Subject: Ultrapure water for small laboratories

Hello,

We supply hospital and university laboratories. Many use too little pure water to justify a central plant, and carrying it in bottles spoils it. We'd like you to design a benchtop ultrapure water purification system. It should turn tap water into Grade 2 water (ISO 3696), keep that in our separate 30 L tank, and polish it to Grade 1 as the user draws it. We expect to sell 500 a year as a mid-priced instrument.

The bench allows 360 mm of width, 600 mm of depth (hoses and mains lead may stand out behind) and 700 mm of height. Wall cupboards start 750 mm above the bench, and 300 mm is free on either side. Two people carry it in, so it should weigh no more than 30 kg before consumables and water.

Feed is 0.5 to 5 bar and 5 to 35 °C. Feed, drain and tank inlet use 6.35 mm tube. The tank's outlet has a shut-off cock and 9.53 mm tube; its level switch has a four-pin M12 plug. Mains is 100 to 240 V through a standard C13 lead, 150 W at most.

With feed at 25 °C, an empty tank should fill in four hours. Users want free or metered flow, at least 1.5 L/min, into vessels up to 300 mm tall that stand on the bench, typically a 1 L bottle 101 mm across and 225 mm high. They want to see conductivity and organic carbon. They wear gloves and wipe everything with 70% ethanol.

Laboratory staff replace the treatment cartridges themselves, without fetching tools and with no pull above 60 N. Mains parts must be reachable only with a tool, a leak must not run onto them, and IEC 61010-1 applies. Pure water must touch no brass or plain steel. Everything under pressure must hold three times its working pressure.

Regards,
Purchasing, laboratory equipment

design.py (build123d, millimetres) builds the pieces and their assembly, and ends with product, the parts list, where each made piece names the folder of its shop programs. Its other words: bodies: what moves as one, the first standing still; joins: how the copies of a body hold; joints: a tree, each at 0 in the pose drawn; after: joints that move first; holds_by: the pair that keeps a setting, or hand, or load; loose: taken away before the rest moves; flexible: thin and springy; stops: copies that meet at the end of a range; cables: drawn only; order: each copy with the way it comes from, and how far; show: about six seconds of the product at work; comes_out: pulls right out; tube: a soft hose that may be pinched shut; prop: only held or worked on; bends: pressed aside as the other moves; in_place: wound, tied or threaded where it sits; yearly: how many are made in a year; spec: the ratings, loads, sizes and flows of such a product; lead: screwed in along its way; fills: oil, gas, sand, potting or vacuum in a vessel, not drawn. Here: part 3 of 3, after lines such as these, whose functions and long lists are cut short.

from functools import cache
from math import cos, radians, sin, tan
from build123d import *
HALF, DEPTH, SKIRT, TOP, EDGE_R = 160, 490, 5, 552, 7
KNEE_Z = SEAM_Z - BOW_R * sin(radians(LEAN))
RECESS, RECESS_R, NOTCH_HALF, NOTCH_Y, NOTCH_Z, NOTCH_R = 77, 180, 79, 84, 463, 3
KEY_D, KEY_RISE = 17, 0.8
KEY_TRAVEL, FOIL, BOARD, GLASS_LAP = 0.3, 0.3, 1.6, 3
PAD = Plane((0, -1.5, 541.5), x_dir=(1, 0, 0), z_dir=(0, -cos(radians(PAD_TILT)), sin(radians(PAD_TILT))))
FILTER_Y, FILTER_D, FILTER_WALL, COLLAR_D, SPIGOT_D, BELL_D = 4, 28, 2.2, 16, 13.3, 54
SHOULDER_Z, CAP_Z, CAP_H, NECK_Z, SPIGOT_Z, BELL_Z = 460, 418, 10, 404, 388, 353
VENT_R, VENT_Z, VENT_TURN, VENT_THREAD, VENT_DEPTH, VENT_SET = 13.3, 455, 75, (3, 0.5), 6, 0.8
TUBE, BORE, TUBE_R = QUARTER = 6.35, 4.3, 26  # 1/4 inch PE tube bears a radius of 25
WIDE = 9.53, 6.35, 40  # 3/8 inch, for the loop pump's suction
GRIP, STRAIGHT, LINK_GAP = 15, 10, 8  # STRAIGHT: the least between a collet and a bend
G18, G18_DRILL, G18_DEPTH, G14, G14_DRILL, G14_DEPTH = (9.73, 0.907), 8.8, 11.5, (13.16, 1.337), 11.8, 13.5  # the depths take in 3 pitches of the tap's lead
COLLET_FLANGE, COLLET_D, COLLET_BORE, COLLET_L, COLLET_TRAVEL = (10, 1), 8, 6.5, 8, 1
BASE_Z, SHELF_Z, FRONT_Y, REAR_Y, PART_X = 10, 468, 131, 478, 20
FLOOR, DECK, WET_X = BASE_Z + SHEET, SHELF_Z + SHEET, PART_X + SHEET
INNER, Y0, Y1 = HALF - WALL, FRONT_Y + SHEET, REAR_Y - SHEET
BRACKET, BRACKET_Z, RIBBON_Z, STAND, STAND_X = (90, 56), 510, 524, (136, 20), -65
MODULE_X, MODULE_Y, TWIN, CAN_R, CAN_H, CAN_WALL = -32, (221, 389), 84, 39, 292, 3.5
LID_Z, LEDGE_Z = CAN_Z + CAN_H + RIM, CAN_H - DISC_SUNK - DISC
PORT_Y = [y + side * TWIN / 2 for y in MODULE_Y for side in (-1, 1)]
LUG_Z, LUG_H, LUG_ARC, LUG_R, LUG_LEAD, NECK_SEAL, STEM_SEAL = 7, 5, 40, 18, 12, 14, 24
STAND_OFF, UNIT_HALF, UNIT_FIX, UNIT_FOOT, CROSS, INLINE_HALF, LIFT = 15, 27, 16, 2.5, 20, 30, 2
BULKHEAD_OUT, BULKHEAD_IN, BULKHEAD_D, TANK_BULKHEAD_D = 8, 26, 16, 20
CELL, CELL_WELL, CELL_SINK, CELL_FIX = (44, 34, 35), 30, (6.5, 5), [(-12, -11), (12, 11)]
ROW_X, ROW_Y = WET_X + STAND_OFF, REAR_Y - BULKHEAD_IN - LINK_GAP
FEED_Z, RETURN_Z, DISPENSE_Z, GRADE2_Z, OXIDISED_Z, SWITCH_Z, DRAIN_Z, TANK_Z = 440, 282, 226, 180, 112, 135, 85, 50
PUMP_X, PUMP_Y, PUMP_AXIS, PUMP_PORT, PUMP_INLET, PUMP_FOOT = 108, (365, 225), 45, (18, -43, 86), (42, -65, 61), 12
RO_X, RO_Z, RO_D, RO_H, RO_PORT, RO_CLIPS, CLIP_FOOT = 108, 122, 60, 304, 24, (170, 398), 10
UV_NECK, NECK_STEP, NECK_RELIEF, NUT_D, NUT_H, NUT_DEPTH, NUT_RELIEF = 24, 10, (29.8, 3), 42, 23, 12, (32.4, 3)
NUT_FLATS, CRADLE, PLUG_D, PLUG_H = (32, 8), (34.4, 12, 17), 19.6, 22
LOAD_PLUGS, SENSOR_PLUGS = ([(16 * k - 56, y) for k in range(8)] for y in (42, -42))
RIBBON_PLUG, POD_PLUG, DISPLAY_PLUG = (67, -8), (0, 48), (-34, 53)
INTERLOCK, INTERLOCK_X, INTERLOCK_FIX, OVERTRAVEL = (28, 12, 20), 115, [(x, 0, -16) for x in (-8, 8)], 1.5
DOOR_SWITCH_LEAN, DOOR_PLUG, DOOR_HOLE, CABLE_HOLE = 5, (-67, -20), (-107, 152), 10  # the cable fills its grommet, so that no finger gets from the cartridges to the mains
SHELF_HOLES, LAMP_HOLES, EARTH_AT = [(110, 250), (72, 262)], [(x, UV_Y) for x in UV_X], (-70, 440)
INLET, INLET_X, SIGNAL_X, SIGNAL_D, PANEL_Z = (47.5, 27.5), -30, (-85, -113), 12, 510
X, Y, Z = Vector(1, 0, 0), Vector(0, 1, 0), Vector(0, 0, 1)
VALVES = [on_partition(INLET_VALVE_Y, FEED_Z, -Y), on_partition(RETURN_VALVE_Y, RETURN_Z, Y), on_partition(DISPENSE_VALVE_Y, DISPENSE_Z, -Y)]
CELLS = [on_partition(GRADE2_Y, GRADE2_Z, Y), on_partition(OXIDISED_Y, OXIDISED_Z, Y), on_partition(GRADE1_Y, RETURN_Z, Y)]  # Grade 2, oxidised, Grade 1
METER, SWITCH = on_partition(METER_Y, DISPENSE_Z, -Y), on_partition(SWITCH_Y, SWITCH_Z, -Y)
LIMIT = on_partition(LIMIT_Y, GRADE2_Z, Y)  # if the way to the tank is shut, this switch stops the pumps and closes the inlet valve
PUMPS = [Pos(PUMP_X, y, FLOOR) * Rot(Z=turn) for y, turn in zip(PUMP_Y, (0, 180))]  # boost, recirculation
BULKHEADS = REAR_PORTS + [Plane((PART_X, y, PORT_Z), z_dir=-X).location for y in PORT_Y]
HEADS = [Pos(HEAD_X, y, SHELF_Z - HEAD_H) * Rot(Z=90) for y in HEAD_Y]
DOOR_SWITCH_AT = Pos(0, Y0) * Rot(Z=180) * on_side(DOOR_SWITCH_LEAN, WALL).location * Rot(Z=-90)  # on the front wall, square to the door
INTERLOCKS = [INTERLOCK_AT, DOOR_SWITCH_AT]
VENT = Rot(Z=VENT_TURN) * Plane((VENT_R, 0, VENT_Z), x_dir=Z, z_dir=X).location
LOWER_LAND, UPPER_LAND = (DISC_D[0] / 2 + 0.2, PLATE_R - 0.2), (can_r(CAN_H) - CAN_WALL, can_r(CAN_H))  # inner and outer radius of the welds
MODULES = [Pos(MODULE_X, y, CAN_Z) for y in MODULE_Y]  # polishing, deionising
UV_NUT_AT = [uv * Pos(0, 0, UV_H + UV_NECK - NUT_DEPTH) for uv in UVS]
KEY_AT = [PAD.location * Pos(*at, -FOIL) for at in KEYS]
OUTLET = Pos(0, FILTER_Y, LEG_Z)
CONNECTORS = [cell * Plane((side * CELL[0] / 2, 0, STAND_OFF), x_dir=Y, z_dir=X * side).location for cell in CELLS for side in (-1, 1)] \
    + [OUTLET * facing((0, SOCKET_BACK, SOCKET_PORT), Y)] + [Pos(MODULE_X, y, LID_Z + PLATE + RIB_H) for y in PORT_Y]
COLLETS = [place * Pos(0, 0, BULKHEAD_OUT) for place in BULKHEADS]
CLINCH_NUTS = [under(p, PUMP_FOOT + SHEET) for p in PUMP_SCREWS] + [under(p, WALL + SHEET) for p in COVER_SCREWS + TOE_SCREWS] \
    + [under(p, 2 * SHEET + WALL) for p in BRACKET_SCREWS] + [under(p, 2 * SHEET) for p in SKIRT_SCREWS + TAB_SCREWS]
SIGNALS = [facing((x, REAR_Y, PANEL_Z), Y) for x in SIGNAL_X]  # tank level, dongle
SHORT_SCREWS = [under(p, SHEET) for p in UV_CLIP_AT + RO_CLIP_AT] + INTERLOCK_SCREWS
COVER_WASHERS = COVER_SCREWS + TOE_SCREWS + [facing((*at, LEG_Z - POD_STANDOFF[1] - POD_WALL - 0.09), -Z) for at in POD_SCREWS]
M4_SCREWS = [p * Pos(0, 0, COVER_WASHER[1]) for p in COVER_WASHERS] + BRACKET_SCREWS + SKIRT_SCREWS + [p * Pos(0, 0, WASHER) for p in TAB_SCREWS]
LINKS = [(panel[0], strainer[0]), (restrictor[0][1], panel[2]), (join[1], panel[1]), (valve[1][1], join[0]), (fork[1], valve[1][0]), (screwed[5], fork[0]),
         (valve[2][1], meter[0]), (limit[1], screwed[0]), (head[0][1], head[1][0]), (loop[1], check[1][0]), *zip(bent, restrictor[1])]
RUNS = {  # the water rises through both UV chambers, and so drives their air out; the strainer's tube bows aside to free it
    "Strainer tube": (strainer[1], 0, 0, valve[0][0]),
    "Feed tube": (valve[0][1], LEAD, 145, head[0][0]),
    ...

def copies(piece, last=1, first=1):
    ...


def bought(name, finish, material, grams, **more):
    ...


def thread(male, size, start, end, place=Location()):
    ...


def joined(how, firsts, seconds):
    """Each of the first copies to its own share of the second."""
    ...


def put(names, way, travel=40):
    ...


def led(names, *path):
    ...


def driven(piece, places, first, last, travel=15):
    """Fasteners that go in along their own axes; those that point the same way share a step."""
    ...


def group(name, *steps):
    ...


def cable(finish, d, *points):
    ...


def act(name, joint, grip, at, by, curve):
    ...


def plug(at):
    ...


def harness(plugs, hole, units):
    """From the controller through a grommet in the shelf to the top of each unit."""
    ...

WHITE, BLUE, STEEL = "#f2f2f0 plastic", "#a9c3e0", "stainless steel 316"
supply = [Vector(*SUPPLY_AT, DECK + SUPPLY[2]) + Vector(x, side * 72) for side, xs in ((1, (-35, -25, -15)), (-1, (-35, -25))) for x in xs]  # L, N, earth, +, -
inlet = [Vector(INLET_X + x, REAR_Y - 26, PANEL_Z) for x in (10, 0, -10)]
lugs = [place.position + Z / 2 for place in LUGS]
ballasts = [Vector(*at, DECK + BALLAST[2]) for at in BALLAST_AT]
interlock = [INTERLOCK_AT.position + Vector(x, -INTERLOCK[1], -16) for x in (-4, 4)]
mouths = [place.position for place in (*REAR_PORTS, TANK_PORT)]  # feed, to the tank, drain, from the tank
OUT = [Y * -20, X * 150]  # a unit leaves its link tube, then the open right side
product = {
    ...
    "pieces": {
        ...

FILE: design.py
        "Display": bought("3.5 inch colour TFT display 5 V 0.6 W with backlight and cover glass", "#dfe3f0 plastic", "glass", 40),
        "Key switch": bought("flat tactile switch 7.5 x 7, 1.6 N", "black plastic", "PA6", 0.04),
        "Key dome": bought("flat tactile switch 7.5 x 7, 1.6 N", "stainless steel", "stainless spring steel 301", 0.02),
        "Fibre membrane": bought("hollow-fibre ultrafilter bundle, potted", WHITE, "PSU", 6),
        "Vent screw": bought("knurled vent screw M3", "#c8ccd4 plastic", "PP", 0.1, threads=thread(True, VENT_THREAD, 0, -VENT_DEPTH - 1)),
        "Vent washer": bought("sealing washer 3 x 6 x 1", "#c8ccd4 rubber", "silicone", 0.025),
        "Lower filter disc": bought("porous PE filter disc 72 x 3", WHITE, "HDPE", 6),
        "Upper filter disc": bought("porous PE filter disc 60 x 3", WHITE, "HDPE", 5),
        **{name: bought("stem elbow, 1/4 in push-in", "grey plastic", "acetal (POM)", 4) for name in ("Module elbow", "Elbow")},
        "UV elbow": bought("male swivel elbow G1/8 with O-ring, 1/4 in push-in, 316", "stainless steel", STEEL, 24, threads=thread(True, G18, 0, -7)),
        "Filter head": bought("quarter-turn filter head, 1/4 in push-in", WHITE, "PP", 70),
        "Pre-filter": bought("quarter-turn sediment and carbon cartridge, 10 in", WHITE, "PP", 480),
        "Bell O-ring": {"bought": "ORING 11x1.5", "material": "rubber EPDM"},
        "Stem O-ring": {"bought": "ORING 7x2", "material": "rubber EPDM"},
        "Neck O-ring": {"bought": "ORING 23x3", "material": "rubber EPDM"},
        "Sleeve O-ring": {"bought": "ORING 23x3", "material": "rubber FKM"},
        "RO housing": bought("membrane housing 1812 with O-ring and elbows, 10 bar, proven by its maker at 27 bar", WHITE, "PP", 260, threads=thread(True, (RO_D, 3), RO_H - 20, RO_H)),
        "RO cap": bought("membrane housing 1812 with O-ring and elbows, 10 bar, proven by its maker at 27 bar", WHITE, "PP", 50, threads=thread(False, (RO_D, 3), 0, -20)),
        "RO membrane": bought("reverse osmosis membrane element 1812, 12 L/h", "#3c78c8 plastic", "PP", 250),
        "RO clip": bought("pipe clip 60", WHITE, "PA6", 12, flexible=True),
        "UV clip": bought("pipe clip 38", WHITE, "PA6", 8, flexible=True),
        "Oxidising lamp": bought("UV lamp 185 nm 10 W, four pins", "#d8d8f0 plastic", "quartz glass", 45),
        "Sterilising lamp": bought("UV lamp 254 nm 10 W, four pins", "#d8d8f0 plastic", "quartz glass", 45),
        "Lamp plug": bought("lamp plug, four pins", "black rubber", "rubber EPDM", 6),
        "Probe": bought("coaxial conductivity sensor 0.01/cm with thermistor and seal, G1/4", "stainless steel", STEEL, 25, threads=thread(True, G14, 0, -8)),
        "Boost pump": bought("diaphragm pump 24 V 30 W, 1.2 L/min, 0.9 L/min at 6 bar, with a relief that limits its outlet to 9 bar at any feed, on rubber mounts", "black plastic", "PP", 1700),
        "Loop pump": bought("diaphragm pump 24 V 30 W, 4 L/min, with bypass at 3 bar, on rubber mounts", "black plastic", "PP", 1700),
        "Valve": bought("solenoid valve 24 V 5 W, spring closed, 1/4 in push-in", "#40444c plastic", "PP", 130),
        "Plunger": bought("solenoid valve 24 V 5 W, spring closed, 1/4 in push-in", "stainless steel", STEEL, 9),
        "Flow meter": bought("turbine flow sensor 5 V, 1/4 in push-in", WHITE, "PP", 35),
        "Pressure switch": bought("low-pressure switch, opens under 0.1 bar, closes at 0.3 bar, 1/4 in push-in", WHITE, "PP", 50),
        "High-pressure switch": bought("high-pressure switch, opens at 2.5 bar, 1/4 in push-in", WHITE, "PP", 50),
        "Strainer": bought("inline strainer, 1/4 in push-in", WHITE, "PP", 20),
        "Check valve": bought("inline check valve, 1/4 in push-in", "grey plastic", "PP", 12),
        "Loop check valve": bought("inline check valve, opens at 0.3 bar, 1/4 in push-in", "grey plastic", "PP", 12),
        "Restrictor": bought("inline flow restrictor, 1/4 in push-in", WHITE, "PP", 12),
        "Cross": bought("union cross, 1/4 in push-in", "grey plastic", "PP", 14),
        "Connector": bought("male connector G1/8 with O-ring, 1/4 in push-in", "#e8e4d8 plastic", "PP", 4, threads=thread(True, G18, 0, -7)),
        "Bulkhead": bought("bulkhead union M16, 1/4 in push-in", "grey plastic", "PP", 9, threads=thread(True, (BULKHEAD_D, 1.5), 0, 2 - BULKHEAD_IN)),
        "Collet": bought("bulkhead union M16, 1/4 in push-in", "grey plastic", "acetal (POM)", 0.25, flexible=True),
        "Port O-ring": bought("bulkhead union M16, 1/4 in push-in", "black rubber", "rubber EPDM", 0.09),
        **{name: {"bought": "PE tube 1/4 in", "finish": "#cfe0f0 plastic", "material": "LDPE", "flexible": True, "tube": TUBE} for name in ("Link tube", "Module tube", *RUNS)},
        "Tank tube": {"bought": "PE tube 3/8 in", "finish": "#cfe0f0 plastic", "material": "LDPE", "flexible": True, "tube": WIDE[0]},
        "Tank bulkhead": bought("bulkhead union M20, 3/8 in push-in", "grey plastic", "PP", 14, threads=thread(True, (TANK_BULKHEAD_D, 1.5), 0, 2 - BULKHEAD_IN)),
        "Supply tube": {"bought": "PE tube 1/4 in", "finish": "#cfe0f0 plastic", "material": "LDPE", "prop": True},  # only the end of the laboratory's feed tube
        "Power supply": bought("enclosed power supply 100-240 V to 24 V 130 W", "aluminium", "aluminium 5052-H32", 600),
        "Ballast": bought("UV lamp ballast 24 V 12 W", "black plastic", "PC V0", 90),
        "Mains inlet": bought("mains inlet C14 with switch and 3 A fuse, snap-in", "black plastic", "PA6 V0", 35),
        "Interlock switch": bought("interlock switch 24 V 10 A, 2 N, normally open", "black plastic", "PA6 V0", 10),
        "Interlock button": bought("interlock switch 24 V 10 A, 2 N, normally open", WHITE, "acetal (POM)", 0.5),
        "Foam strip": bought("self-adhesive closed-cell EPDM foam strip 10 x 3", "black rubber", "foam", 1),
        "Cover washer": bought("large washer ISO 7093 M4", "stainless steel", "stainless steel 304", 0.8),
        "Signal socket": bought("panel socket M12, 4 pins", "nickel", "brass C360", 9, threads=thread(True, (SIGNAL_D, 1), 0, -12)),
        "Dongle": bought("coded plug, 4 pins", "black plastic", "PA6", 8),
        "Earth lug": bought("ring terminal M4", "tin", "copper", 0.45),
        "Toothed washer": bought("toothed lock washer M4", "zinc steel", "spring steel", 0.15),
        "Grommet": bought("grommet 20", "black rubber", "rubber EPDM", 2),
        "Cable grommet": bought("grommet 10", "black rubber", "rubber EPDM", 0.6),
        **{name: bought("grommet 28", "black rubber", "rubber EPDM", 2) for name in ("Lamp grommet", "Harness grommet")},
        **{name: {"bought": size} for name, size in {
            "Magnet": "MAGNET 6x3", "Foot": "FOOT 25x10", "Bulkhead nut": "ISO4035 M16x1.5", "Socket nut": "ISO4035 M12x1", "Earth stud": "STUD M4x12",
            "Earth nut": "ISO4032 M4", "Clinch nut": "CLINCH M4", "Small clinch nut": "CLINCH M3", "Board standoff": "STANDOFF M3x10", "Pod standoff": "STANDOFF M4x8",
            "Screw M3x6": "ISO7045 M3x6", "Screw M4x8": "ISO7380 M4x8", "Screw M4x16": "ISO7380 M4x16", "Short tapping screw": "TAPPING 3.5x9.5",
            "Long tapping screw": "TAPPING 3.5x13", "Cell screw": "ISO7045 M3x35", "Tank bulkhead nut": "ISO4035 M20x1.5"}.items()},
    },
    "bodies": {
        "frame": ["Base-1"],
        "door": ["Door-1", "Door batten-1", *copies("Magnet", 4)],
        **{f"module {n}": [f"Module body-{n}", f"Module lid-{n}", f"Module foot-{n}", *copies("Connector", 7 + 2 * n, 6 + 2 * n), *["Release fork-1"] * (n == 1),
                           *(c for piece in ("Lower filter disc", "Upper filter disc", "Module elbow", "Module tube") for c in copies(piece, 2 * n, 2 * n - 1))] for n in (1, 2)},
        **{f"pre-filter {n}": [f"Pre-filter-{n}", f"Stem O-ring-{n}", f"Neck O-ring-{n}"] for n in (1, 2)},
        "ultrafilter": ["Filter shell-1", "Filter cap-1", "Fibre membrane-1", "Sealing ring-1", "Vent washer-1", "Bell O-ring-1"],
        "bell": ["Bell-1"], "vent": ["Vent screw-1"], "supply tube": ["Supply tube-1"], "interlock": ["Interlock button-1"], "door switch": ["Interlock button-2"],
        **{f"plunger {n}": [f"Plunger-{n}"] for n in (1, 2, 3)},
        **{f"collet {n}": [f"Collet-{n}"] for n in range(1, 8)},
        **{f"key {n}": [dome] for n, dome in enumerate(copies("Key dome", 8), 1)},
    },
    "joins": [
        # spot welds on the chassis, TIG welds on the UV chambers, hot-plate welds on the modules, an ultrasonic weld on the ultrafilter
        *joined("weld", ["Module stand-1", "Partition-1", "Front wall-1", "Rear panel-1"], ["Base-1"]),
        *([wall, other, "weld"] for wall in ("Front wall-1", "Rear panel-1") for other in ("Partition-1", "Shelf-1")),
        ["Shelf-1", "Partition-1", "weld"], ["Pod bracket-1", "Front wall-1", "weld"], ["Filter cap-1", "Filter shell-1", "weld"],
        *(j for piece, count in (("UV floor", 2), ("UV neck", 2), ("UV port", 4)) for j in joined("weld", copies(piece, count), copies("UV tube", 2))),
        *(j for piece in ("Module lid", "Module foot") for j in joined("weld", copies(piece, 2), copies("Module body", 2))),
        *(j for piece in ("Lower filter disc", "Upper filter disc") for j in joined("press", copies(piece, 4), copies("Module body", 2))),
        # self-clinching nuts, standoffs and stud: the sheet flows into an undercut and a knurl, which are not drawn
        *joined("press", copies("Clinch nut", 22), ["Base-1"] * 10 + ["Shelf-1"] * 2 + ["Front wall-1"] * 2 + ["Pod bracket-1"] * 4 + ["Cover bracket-1"] * 2 + ["Front wall-1"] * 2),
        *joined("press", copies("Small clinch nut", 24), ["Partition-1"] * 18 + ["Shelf-1"] * 6),
        *joined("press", [*copies("Board standoff", 6), "Earth stud-1"], ["Shelf-1"]), *joined("press", copies("Pod standoff", 2), ["Pod back-1"]),
        ["Cover bracket-1", "Body cover-1", "glue"], *joined("glue", ["Door batten-1", *copies("Magnet", 4)], ["Door-1"]), ["Fibre membrane-1", "Filter cap-1", "glue"],
        ["Foam strip-1", "Front wall-1", "glue"], ["Keypad-1", "Display-1", "glue"], ["Sealing ring-1", "Filter shell-1", "rests"],
        *(["Release fork-1", copy, "rests"] for copy in (*copies("Module tube", 2), "Module lid-1")),
        *joined("glue", copies("Foot", 4), ["Base-1"]), *joined("glue", ["Keypad-1", "Display-1", "Pod shell-1"], ["Key board-1"]),  # self-adhesive film
        *joined("solder", copies("Key switch", 8), ["Key board-1"]),
        *joined("clamp", copies("UV clip", 4), copies("UV tube", 2)), *joined("clamp", ["UV clip-2", "UV clip-4"], copies("UV neck", 2)),
        *joined("clamp", copies("RO clip", 2), ["RO housing-1"]),
        # held by the friction of squeezed rubber (O-rings, brine seal, plugs), not by a hard press fit
        *(j for piece in ("Quartz sleeve", "UV neck") for j in joined("press", copies("Sleeve O-ring", 2), copies(piece, 2))),
        ["RO membrane-1", "RO housing-1", "press"],
        *(j for held in (["Oxidising lamp-1", "Sterilising lamp-1"], copies("Gland nut", 2)) for j in joined("press", copies("Lamp plug", 2), held)),
        ["Mains inlet-1", "Rear panel-1", "snap"],
        ["Dongle-1", "Signal socket-2", "press"],  # plugged in by hand and held by its contacts
        *joined("snap", ["Cable grommet-1"] + copies("Lamp grommet", 2) + copies("Harness grommet", 2) + copies("Grommet", 5), ["Shelf-1"] * 5 + ["Partition-1"] * 2 + ["Front wall-1"] * 2 + ["Pod back-1"]),
        # the other push-in joints: a toothed collet holds, an O-ring seals, and pressing the collet lets go; neither is drawn
        *joined("press", copies("Module elbow", 4), copies("Connector", 11, 8)), *joined("press", copies("Module tube", 4), copies("Module elbow", 4)),
        *joined("press", copies("Elbow", 4), ["Cross-1", "Cross-2", "Bulkhead-4", "Bulkhead-7"]),
        *([f"Link tube-{n}", end[0], "press"] for n, link in enumerate(LINKS, 1) for end in link),
        *([f"{name}-1", end[0], "press"] for name, route in RUNS.items() for end in (route[0], route[-1])),
    ],
    "joints": [
        # all four magnets hold the door in, and its batten carries its weight on the base's rim
        {"name": "door", "type": "slide", "on": "frame", "moves": "door", "at": [-HALF, DEPTH, KNEE_Z], "axis": -X, "range": [0, 60], "loose": True, "holds_by": ["Magnet-1", "Base-1"]},
        *({"name": f"pre-filter {n}", "type": "screw", "on": "frame", "moves": f"pre-filter {n}", "at": place.position, "axis": Z,
           "pitch": LUG_LEAD, "range": [-90, 0], "comes_out": True, "holds_by": [f"Neck O-ring-{n}", f"Filter head-{n}"]} for n, place in enumerate(HEADS, 1)),
        # a finger or the release fork pushes a collet in, off its taper, and so does a tube on its way in
        *({"name": f"collet {n}", "type": "slide", "on": "frame", "moves": f"collet {n}", "at": place.position, "axis": -Plane(place).z_dir, "range": [0, COLLET_TRAVEL]}
          for n, place in enumerate(COLLETS, 1)),
        # the collets of both wall fittings hold a module until the release fork presses them; the pre-filters come right out before module 2
        *({"name": f"module {n}", "type": "slide", "on": "frame", "moves": f"module {n}", "at": place.position, "axis": -X, "range": [0, 60], "comes_out": True,
           "after": {f"pre-filter {k}": -90 for k in (1, 2) if n == 2} | {f"collet {2 * n + k}": COLLET_TRAVEL for k in (2, 3)},
           "holds_by": [f"Collet-{3 + 2 * n}", f"Module tube-{2 * n}"]} for n, place in enumerate(MODULES, 1)),
        # what is left of each button's travel with the cover and the door on; its spring and the collar that keeps it in lie undrawn in the switch
        *({"name": name, "type": "slide", "on": "frame", "moves": name, "at": place.position, "axis": -Plane(place).z_dir, "range": [0, OVERTRAVEL]}
          for name, place in zip(("interlock", "door switch"), INTERLOCKS)),
        {"name": "ultrafilter", "type": "screw", "on": "frame", "moves": "ultrafilter", "at": OUTLET.position, "axis": Z, "pitch": G14[1], "range": [-2520, 0],
         "comes_out": True, "holds_by": ["Sealing ring-1", "Outlet socket-1"]},
        {"name": "bell", "type": "slide", "on": "ultrafilter", "moves": "bell", "at": [0, FILTER_Y, NECK_Z], "axis": -Z, "range": [0, NECK_Z - SPIGOT_Z], "comes_out": True,
         "holds_by": ["Bell O-ring-1", "Bell-1"]},
        # not loose in use: the collet holds it until it is pressed
        {"name": "supply tube", "type": "slide", "on": "frame", "moves": "supply tube", "at": BULKHEADS[0].position, "axis": Y, "range": [0, GRIP], "loose": True,
         "after": {"collet 1": COLLET_TRAVEL}, "holds_by": ["Collet-1", "Supply tube-1"]},
        {"name": "vent", "type": "screw", "on": "ultrafilter", "moves": "vent", "at": VENT.position + Y * FILTER_Y, "axis": Plane(VENT).z_dir,
         "pitch": VENT_THREAD[1], "range": [0, 4500], "comes_out": True, "holds_by": ["Vent washer-1", "Vent screw-1"]},
        # each plunger's coil and closing spring lie undrawn in its valve
        *({"name": name, "type": "slide", "on": "frame", "moves": f"plunger {n}", "at": place.position, "axis": X, "range": [0, LIFT]}
          for n, (name, place) in enumerate(zip(("inlet valve", "return valve", "dispense valve"), VALVES), 1)),
        # the finger presses the foil's emboss, which bends with the dome; the dome snaps through and back, it doesn't slide
        *({"name": f"key {n}", "type": "slide", "on": "frame", "moves": f"key {n}", "at": place.position, "axis": -PAD.z_dir, "range": [0, KEY_TRAVEL]} for n, place in enumerate(KEY_AT, 1)),
    ],
    "stops": [
        {"joint": "door", "at": 0, "between": ["Magnet-1", "Base-1"]}, {"joint": "ultrafilter", "at": 0, "between": ["Filter shell-1", "Outlet socket-1"]},
        *({"joint": "interlock", "at": at, "between": ["Interlock button-1", copy]} for at, copy in ((0, "Body cover-1"), (OVERTRAVEL, "Interlock switch-1"))),
        *({"joint": "door switch", "at": at, "between": ["Interlock button-2", copy]} for at, copy in ((0, "Door-1"), (OVERTRAVEL, "Interlock switch-2"))),
        *({"joint": f"pre-filter {n}", "at": 0, "between": [f"Pre-filter-{n}", f"Filter head-{n}"]} for n in (1, 2)),
        *({"joint": f"collet {n}", "at": at, "between": [f"Collet-{n}", f"Bulkhead-{n}"]} for n in range(1, 8) for at in (0, COLLET_TRAVEL)),
        *({"joint": f"module {n}", "at": 0, "between": [f"Module tube-{2 * n}", f"Bulkhead-{3 + 2 * n}"]} for n in (1, 2)),
        *({"joint": name, "at": at, "between": [f"Plunger-{n}", f"Valve-{n}"]} for n, name in enumerate(("inlet valve", "return valve", "dispense valve"), 1) for at in (0, LIFT)),
        *({"joint": f"key {n}", "at": KEY_TRAVEL, "between": [f"Key dome-{n}", f"Key switch-{n}"]} for n in range(1, 9)),
    ],
    "bends": [["Collet-1", "Supply tube-1"], *([f"Collet-{3 + n}", f"Module tube-{n}"] for n in range(1, 5))],

    "cables": [  # the first seven are single wires; each of the others has several cores; plugs and ties are not drawn
        cable("brown plastic", 2.4, (inlet[0], -Y), (supply[0], -Z)), cable("blue plastic", 2.4, (inlet[1], -Y), (supply[1], -Z)),
        cable("#8ab820 plastic", 2.4, (inlet[2], -Y), (lugs[0] + X * 4.5, -X)), cable("#8ab820 plastic", 2.4, (lugs[1] - Y * 4.5, -Y), ((0, 415, 520), X), (supply[2], -Z)),
        cable("red plastic", 2.4, (supply[3], Z), ((60, 370, 520), Y), (interlock[0], Y)),
        cable("red plastic", 2.4, (interlock[1], -Y), ((90, 300, 520), -X - Y), (plug(LOAD_PLUGS[7]) - X * 2, -Z)),
        cable("black plastic", 2.4, (supply[4], Z), (plug(LOAD_PLUGS[7]) + X * 2, -Z)),
        *(cable("black rubber", 3.2, (plug(at), Z), (top - Y * 32, -Z)) for at, top in zip(LOAD_PLUGS, ballasts)),
        *(cable("white plastic", 4, (top + Y * 32, Z), ((40, 250, 525 + side), X - Y), ((*hole, DECK + 6), -Z), (nut.position + Z * (NUT_H + PLUG_H), -Z))
          for top, hole, nut, side in zip(ballasts, LAMP_HOLES, UV_NUT_AT, (-2.5, 2.5))),
        *harness(LOAD_PLUGS[2:], SHELF_HOLES[1], [*((p, 58) for p in VALVES), *((p * Pos(0, 20), PUMP_AXIS + 30) for p in PUMPS)]),
        *harness(SENSOR_PLUGS[2:], SHELF_HOLES[0], [*((p, CELL[2] + 16) for p in CELLS), (METER, 32), (SWITCH, 46), (LIMIT, 46)]),
        *(cable("grey plastic", 3.2, (plug(at), Z), ((place.position.X, 300, 520), Y), (place.position - Y * 12, Y)) for at, place in zip(SENSOR_PLUGS, SIGNALS[::-1])),
        # the controller leads the 24 V for lamps, pumps and valves through the door's switch
        cable("black rubber", 4, (plug(DOOR_PLUG), Z), ((*DOOR_HOLE, DECK + 8), -Z), ((*DOOR_HOLE, SHELF_Z - 8), -Z),
              ((DOOR_SWITCH_AT * Pos(0, -INTERLOCK[1], -16)).position, -Y)),
        cable("grey plastic", 7, (plug(RIBBON_PLUG), Z), ((0, Y0 + 6, RIBBON_Z), -Y), ((0, NOTCH_Y - 6, RIBBON_Z), -Y), (PAD.from_local_coords((*POD_PLUG, -FOIL - BOARD)), PAD.z_dir)),
        cable("#c88a30 plastic", 3, (PAD.from_local_coords((*DISPLAY_PLUG, -FOIL - BOARD)), -PAD.z_dir), (PAD.from_local_coords((DISPLAY_PLUG[0], 20, -FOIL - BOARD - 3)), PAD.z_dir)),
    ],
    "order": [
        put("Base-1", Z), *driven("Clinch nut", CLINCH_NUTS, 1, 10), put("Module stand-1", Z),
        group("partition", put("Partition-1", Z), put(copies("Small clinch nut", 18), -X)), put("@partition", Z),
        group("shelf", put("Shelf-1", Z), *driven("Clinch nut", CLINCH_NUTS, 11, 12),
              put([*copies("Small clinch nut", 24, 19), *copies("Board standoff", 6), "Earth stud-1"], -Z)), put("@shelf", Z),
        group("front wall", put("Front wall-1", Z), *driven("Clinch nut", CLINCH_NUTS, 13, 14), *driven("Clinch nut", CLINCH_NUTS, 21, 22),
              group("bracket", put("Pod bracket-1", Z), *driven("Clinch nut", CLINCH_NUTS, 15, 18)), put("@bracket", -Y)),
        put("@front wall", -Y), put("Rear panel-1", Y), put(copies("Foot", 4), -Z),
        put(["Foam strip-1", "Cable grommet-1", *copies("Lamp grommet", 2), *copies("Harness grommet", 2)], Z, 10), put(copies("Grommet", 2), X, 10), put(copies("Grommet", 4, 3), Y, 10),
        put("Tank bulkhead-1", Y), put("Tank bulkhead nut-1", -Y, 30),
        *(put([c for piece in ("Bulkhead", "Collet", "Port O-ring") for c in copies(piece, last, first)], way) for last, first, way in ((3, 1, Y), (7, 4, -X))),
        put(copies("Bulkhead nut", 3), -Y, 30), put(copies("Bulkhead nut", 7, 4), X, 30),
        *(led(names, *OUT) for names in (copies("Link tube", 3), ["Strainer-1", "Restrictor-1", "Cross-2"], "Link tube-4",
                                         ["Valve-1", "Plunger-1"], ["Valve-2", "Plunger-2"], "Link tube-5", "Cross-1", "Link tube-6",
                                         ["Valve-3", "Plunger-3"], "Link tube-7", "Flow meter-1", "Pressure switch-1")),
        *(step for n in (1, 2, 3) for step in (group(f"cell {n}", put(f"Cell body-{n}", X), put(f"Probe-{n}", X), *driven("Connector", CONNECTORS, 2 * n - 1, 2 * n)),
                                               led(f"@cell {n}", *OUT))),
        led("Link tube-8", *OUT), led("High-pressure switch-1", *OUT), put(copies("Cell screw", 6), X, 50), put(copies("Screw M3x6", 12), X, 15),
        group("bypass", put("Restrictor-2", Z), put("Link tube-11", -Y), put("Link tube-12", Y), put("Elbow-1", -Y), put("Elbow-2", Y)), led("@bypass", Z * 20, X * 150),
        led(["Boost pump-1", "Loop pump-1"], Z * 22, X * 150), *(led(copies(piece, 8), Z * 90, X * 150) for piece in ("Toothed washer", "Screw M4x16")),
        put([*copies("UV clip", 4), "Interlock switch-2", "Interlock button-2"], Y), put([*copies("RO clip", 2), "Interlock switch-1", "Interlock button-1"], -Y),
        *driven("Short tapping screw", SHORT_SCREWS, 1, 10),
        *(step for n, lamp in enumerate(("Oxidising lamp-1", "Sterilising lamp-1"), 1) for step in (
            group(f"chamber {n}", put(f"UV tube-{n}", Z), put(f"UV floor-{n}", -Z), put(copies("UV port", 2 * n, 2 * n - 1), Y), put(f"Sleeve cradle-{n}", Z, 240), put(f"UV neck-{n}", Z),
                  put(f"Sleeve O-ring-{n}", Z), put(f"Quartz sleeve-{n}", Z, 260), put(f"Gland nut-{n}", Z),
                  group(f"lamp {n}", put(lamp, Z), put(f"Lamp plug-{n}", Z)), put(f"@lamp {n}", Z, 240), put(copies("UV elbow", 2 * n, 2 * n - 1), Y)),
            led(f"@chamber {n}", Y * 36, X * 150))),
        put(copies("Toothed washer", 12, 11), Y, 15), *driven("Screw M4x8", M4_SCREWS, 15, 16),
        put(copies("Elbow", 4, 3), X, 20), put("Link tube-10", Z, 20), put("Loop check valve-1", Z, 20),
        group("RO", put("RO housing-1", Z), put("RO membrane-1", Z, 310), put("RO cap-1", Z)), led("@RO", Y * -40, X * 150),
        group("heads", put("Filter head-1", Z), put("Link tube-9", Y), put("Filter head-2", Y)), led("@heads", Z * -40, X * -100), put(copies("Long tapping screw", 4), Z),
        put(["Power supply-1", *copies("Ballast", 2)], Z, 100), put("Controller-1", Z, 100), put(copies("Screw M3x6", 24, 13), Z),
        *(put(copy, Z) for n in (1, 2) for copy in (f"Earth lug-{n}", f"Toothed washer-{8 + n}", f"Earth nut-{n}")),
        put(["Mains inlet-1", *copies("Signal socket", 2)], Y), put(copies("Socket nut", 2), -Y, 15), put("Dongle-1", Y),
        # tubes are cut from the coil, bent into place by hand and pushed home while the chassis is still open all round
        {"put": ["Permeate tube-1"], "in_place": "threaded"}, put("Check valve-1", Z, 20),
        *({"put": [f"{name}-1"], "in_place": "threaded"} for name in RUNS if name != "Permeate tube"),
        # the front cover and the pod's back go on over the outlet tube's straight end, and the socket is pushed onto it
        put("Front cover-1", -Y, 140), *driven("Cover washer", COVER_WASHERS, 5, 6), *driven("Screw M4x8", M4_SCREWS, 5, 6),
        group("pod back", put("Pod back-1", Z), put(copies("Pod standoff", 2), Z), put("Grommet-5", -Y, 10)), put("@pod back", -Y, 100), *driven("Screw M4x8", M4_SCREWS, 9, 12),
        group("socket", put("Outlet socket-1", Z), put("Connector-7", Y)), put("@socket", -Y, 70), put(copies("Long tapping screw", 6, 5), -Z),
        group("pod", put("Pod shell-1", Z), group("keys", put("Key board-1", Z), put([*copies("Key switch", 8), *copies("Key dome", 8)], PAD.z_dir), put("Keypad-1", PAD.z_dir), put("Display-1", -PAD.z_dir)),
              put("@keys", -Y)), put("@pod", -Y, 130), put(copies("Long tapping screw", 8, 7), Y), put(copies("Cover washer", 8, 7), -Z), put(copies("Screw M4x8", 8, 7), -Z),
        group("cover", put("Cover bracket-1", Z), put(copies("Clinch nut", 20, 19), Z), put("Body cover-1", -X, 20)),
        put("@cover", Z, 560), *driven("Cover washer", COVER_WASHERS, 1, 4), *driven("Screw M4x8", M4_SCREWS, 1, 4), put(copies("Screw M4x8", 14, 13), -Z),
        *(step for n in (2, 1) for step in (
            group(f"module {n}", put(f"Module body-{n}", Z), put(copies("Lower filter disc", 2 * n, 2 * n - 1), -Z), put(f"Module foot-{n}", -Z),
                  put(copies("Upper filter disc", 2 * n, 2 * n - 1), Z), put(f"Module lid-{n}", Z), put(copies("Connector", 7 + 2 * n, 6 + 2 * n), Z),
                  put(copies("Module elbow", 2 * n, 2 * n - 1), Z), put(copies("Module tube", 2 * n, 2 * n - 1), X)), put(f"@module {n}", -X, 220))),
        led("Release fork-1", Z * 15, X * -180),
        *(step for n, place in enumerate(HEADS, 1) for step in (
            group(f"pre-filter {n}", put(f"Pre-filter-{n}", Z), put([f"Stem O-ring-{n}", f"Neck O-ring-{n}"], Z)),
            {**led(f"@pre-filter {n}", Z * -LUG_LEAD / 4, Z * -32, X * -100), "lead": LUG_LEAD, "at": place.position})),
        group("door", put("Door-1", Z), put(["Door batten-1", *copies("Magnet", 4)], X)), put("@door", -X),
        group("ultrafilter", put("Filter cap-1", Z), put("Fibre membrane-1", Z, 60), put("Filter shell-1", Z, 60),
              put("Vent washer-1", Plane(VENT).z_dir), put("Vent screw-1", Plane(VENT).z_dir), put("Sealing ring-1", Z), put("Bell O-ring-1", -Z)),
        put("@ultrafilter", -Z), put("Bell-1", -Z), put("Supply tube-1", Y),
    ],
    "show": [
        {"light": True, "seconds": 0.5}, {"move": {"key 7": KEY_TRAVEL}, "seconds": 0.4}, {"move": {"key 7": 0, "dispense valve": LIFT}, "seconds": 0.6},
        {"move": {"dispense valve": 0}, "seconds": 0.4}, {"move": {"bell": NECK_Z - SPIGOT_Z}, "seconds": 0.7}, {"move": {"ultrafilter": -1080}, "seconds": 1},
        {"move": {"door": 60}, "seconds": 1}, {"move": {"pre-filter 1": -90}, "seconds": 0.8},
        {"move": {"collet 4": COLLET_TRAVEL, "collet 5": COLLET_TRAVEL}, "seconds": 0.2}, {"move": {"module 1": 60}, "seconds": 0.6},
    ],
    "fills": [{"in": body, "of": "ion-exchange resin in water", "litres": 1.9} for body in copies("Module body", 2)],
    "spec": {
        "size": [320, 536, 612],
        "grams": 26000, "volts": 230, "watts": 130, "bar": 5, "range_c": [5, 35], "meets": ["water"],
        "mates": [["Outlet socket-1", "G1/4"]],
        "wetted": ["Module body-1", "Module lid-1", "Module foot-1", "UV tube-1", "UV floor-1", "UV neck-1", "UV port-1", "UV elbow-1", "Sleeve cradle-1",
                   "Quartz sleeve-1", "Sleeve O-ring-1", "Cell body-1", "Probe-1", "Outlet socket-1", "Sealing ring-1", "Filter shell-1", "Filter cap-1",
                   "Fibre membrane-1", "Vent screw-1", "Vent washer-1", "Outlet tube-1"],
        "loads": [{"in": copy, "bar": 3} for copy in ("Module body-1", "Module lid-1", "Module foot-1", "UV tube-1", "Filter shell-1")] + [{"in": "RO housing-1", "bar": 9}],
        "flows": [
            {"of": "water", "bar": 5, "in": mouths[0], "out": mouths[2], "open": {"inlet valve": LIFT}, "shut": {"inlet valve": 0}},
            {"of": "water", "bar": 3, "in": mouths[3], "out": mouths[1], "open": {"return valve": LIFT}, "bore": 3},
            {"of": "water", "bar": 3, "in": mouths[3], "out": [0, FILTER_Y, SPIGOT_Z + 3], "open": {"dispense valve": LIFT}, "shut": {"dispense valve": 0}, "bore": 2.5},
        ],
        "acts": [
            act("key press", "key 7", "Key dome-7", KEY_AT[6].position + PAD.z_dir * KEY_RISE, ["bought snap dome under the foil"], [[0, 0], [0.15, 3], [0.25, 2.7], [KEY_TRAVEL, 4]]),
            act("loosen the vent", "vent", "Vent screw-1", (VENT * Pos(0, 3, 6)).position + Y * FILTER_Y, ["thread friction", ["Vent washer-1", "Vent screw-1"]],
                [[0, 40], [30, 5], [360, 4]]),
            act("pull the bell off", "bell", "Bell-1", [BELL_D / 2, FILTER_Y, BELL_Z + 10], [["Bell O-ring-1", "Bell-1"]], [[0, 15], [1, 10], [3, 0], [NECK_Z - SPIGOT_Z, 0]]),
            act("screw the ultrafilter in", "ultrafilter", "Filter shell-1", [FILTER_D / 2, FILTER_Y, CAP_Z + 20], [["Sealing ring-1", "Outlet socket-1"], "thread friction"],
                [[-2520, 15], [-110, 30], [0, 300]]),
            act("door", "door", "Door-1", [-HALF, DEPTH - 5, KNEE_Z], copies("Magnet", 4), [[0, 38], [1, 13], [3, 2], [10, 0], [60, 0]]),  # the door switch's button helps with 2 N
            act("turn a pre-filter out", "pre-filter 1", "Pre-filter-1", (HEADS[0] * Pos(14, 4, -258)).position, [["Neck O-ring-1", "Filter head-1"], ["Stem O-ring-1", "Filter head-1"]],
                [[0, 1200], [-10, 700], [-90, 600]]),
            act("pull a module out", "module 1", "Module body-1", [MODULE_X, PORT_Y[0] - UPPER_LAND[1], LID_Z - 20],
                [*([f"{piece}-{3 + n}", f"Module tube-{n}"] for piece in ("Collet", "Port O-ring") for n in (1, 2)), ["Module foot-1", "Module stand-1"]],
                [[0, 45], [2, 35], [4.5, 35], [5.3, 19], [7, 19], [7.4, 9], [60, 9]]),
            act("push a tube in", "supply tube", "Supply tube-1", [ROW_X, REAR_Y + 35, FEED_Z], [["Collet-1", "Supply tube-1"], ["Port O-ring-1", "Supply tube-1"]],
                [[GRIP, 0], [7.4, 0], [7, 13], [6.5, 5], [5.3, 5], [4.9, 25], [4, 16], [0, 16]]),
        ],
    },
}
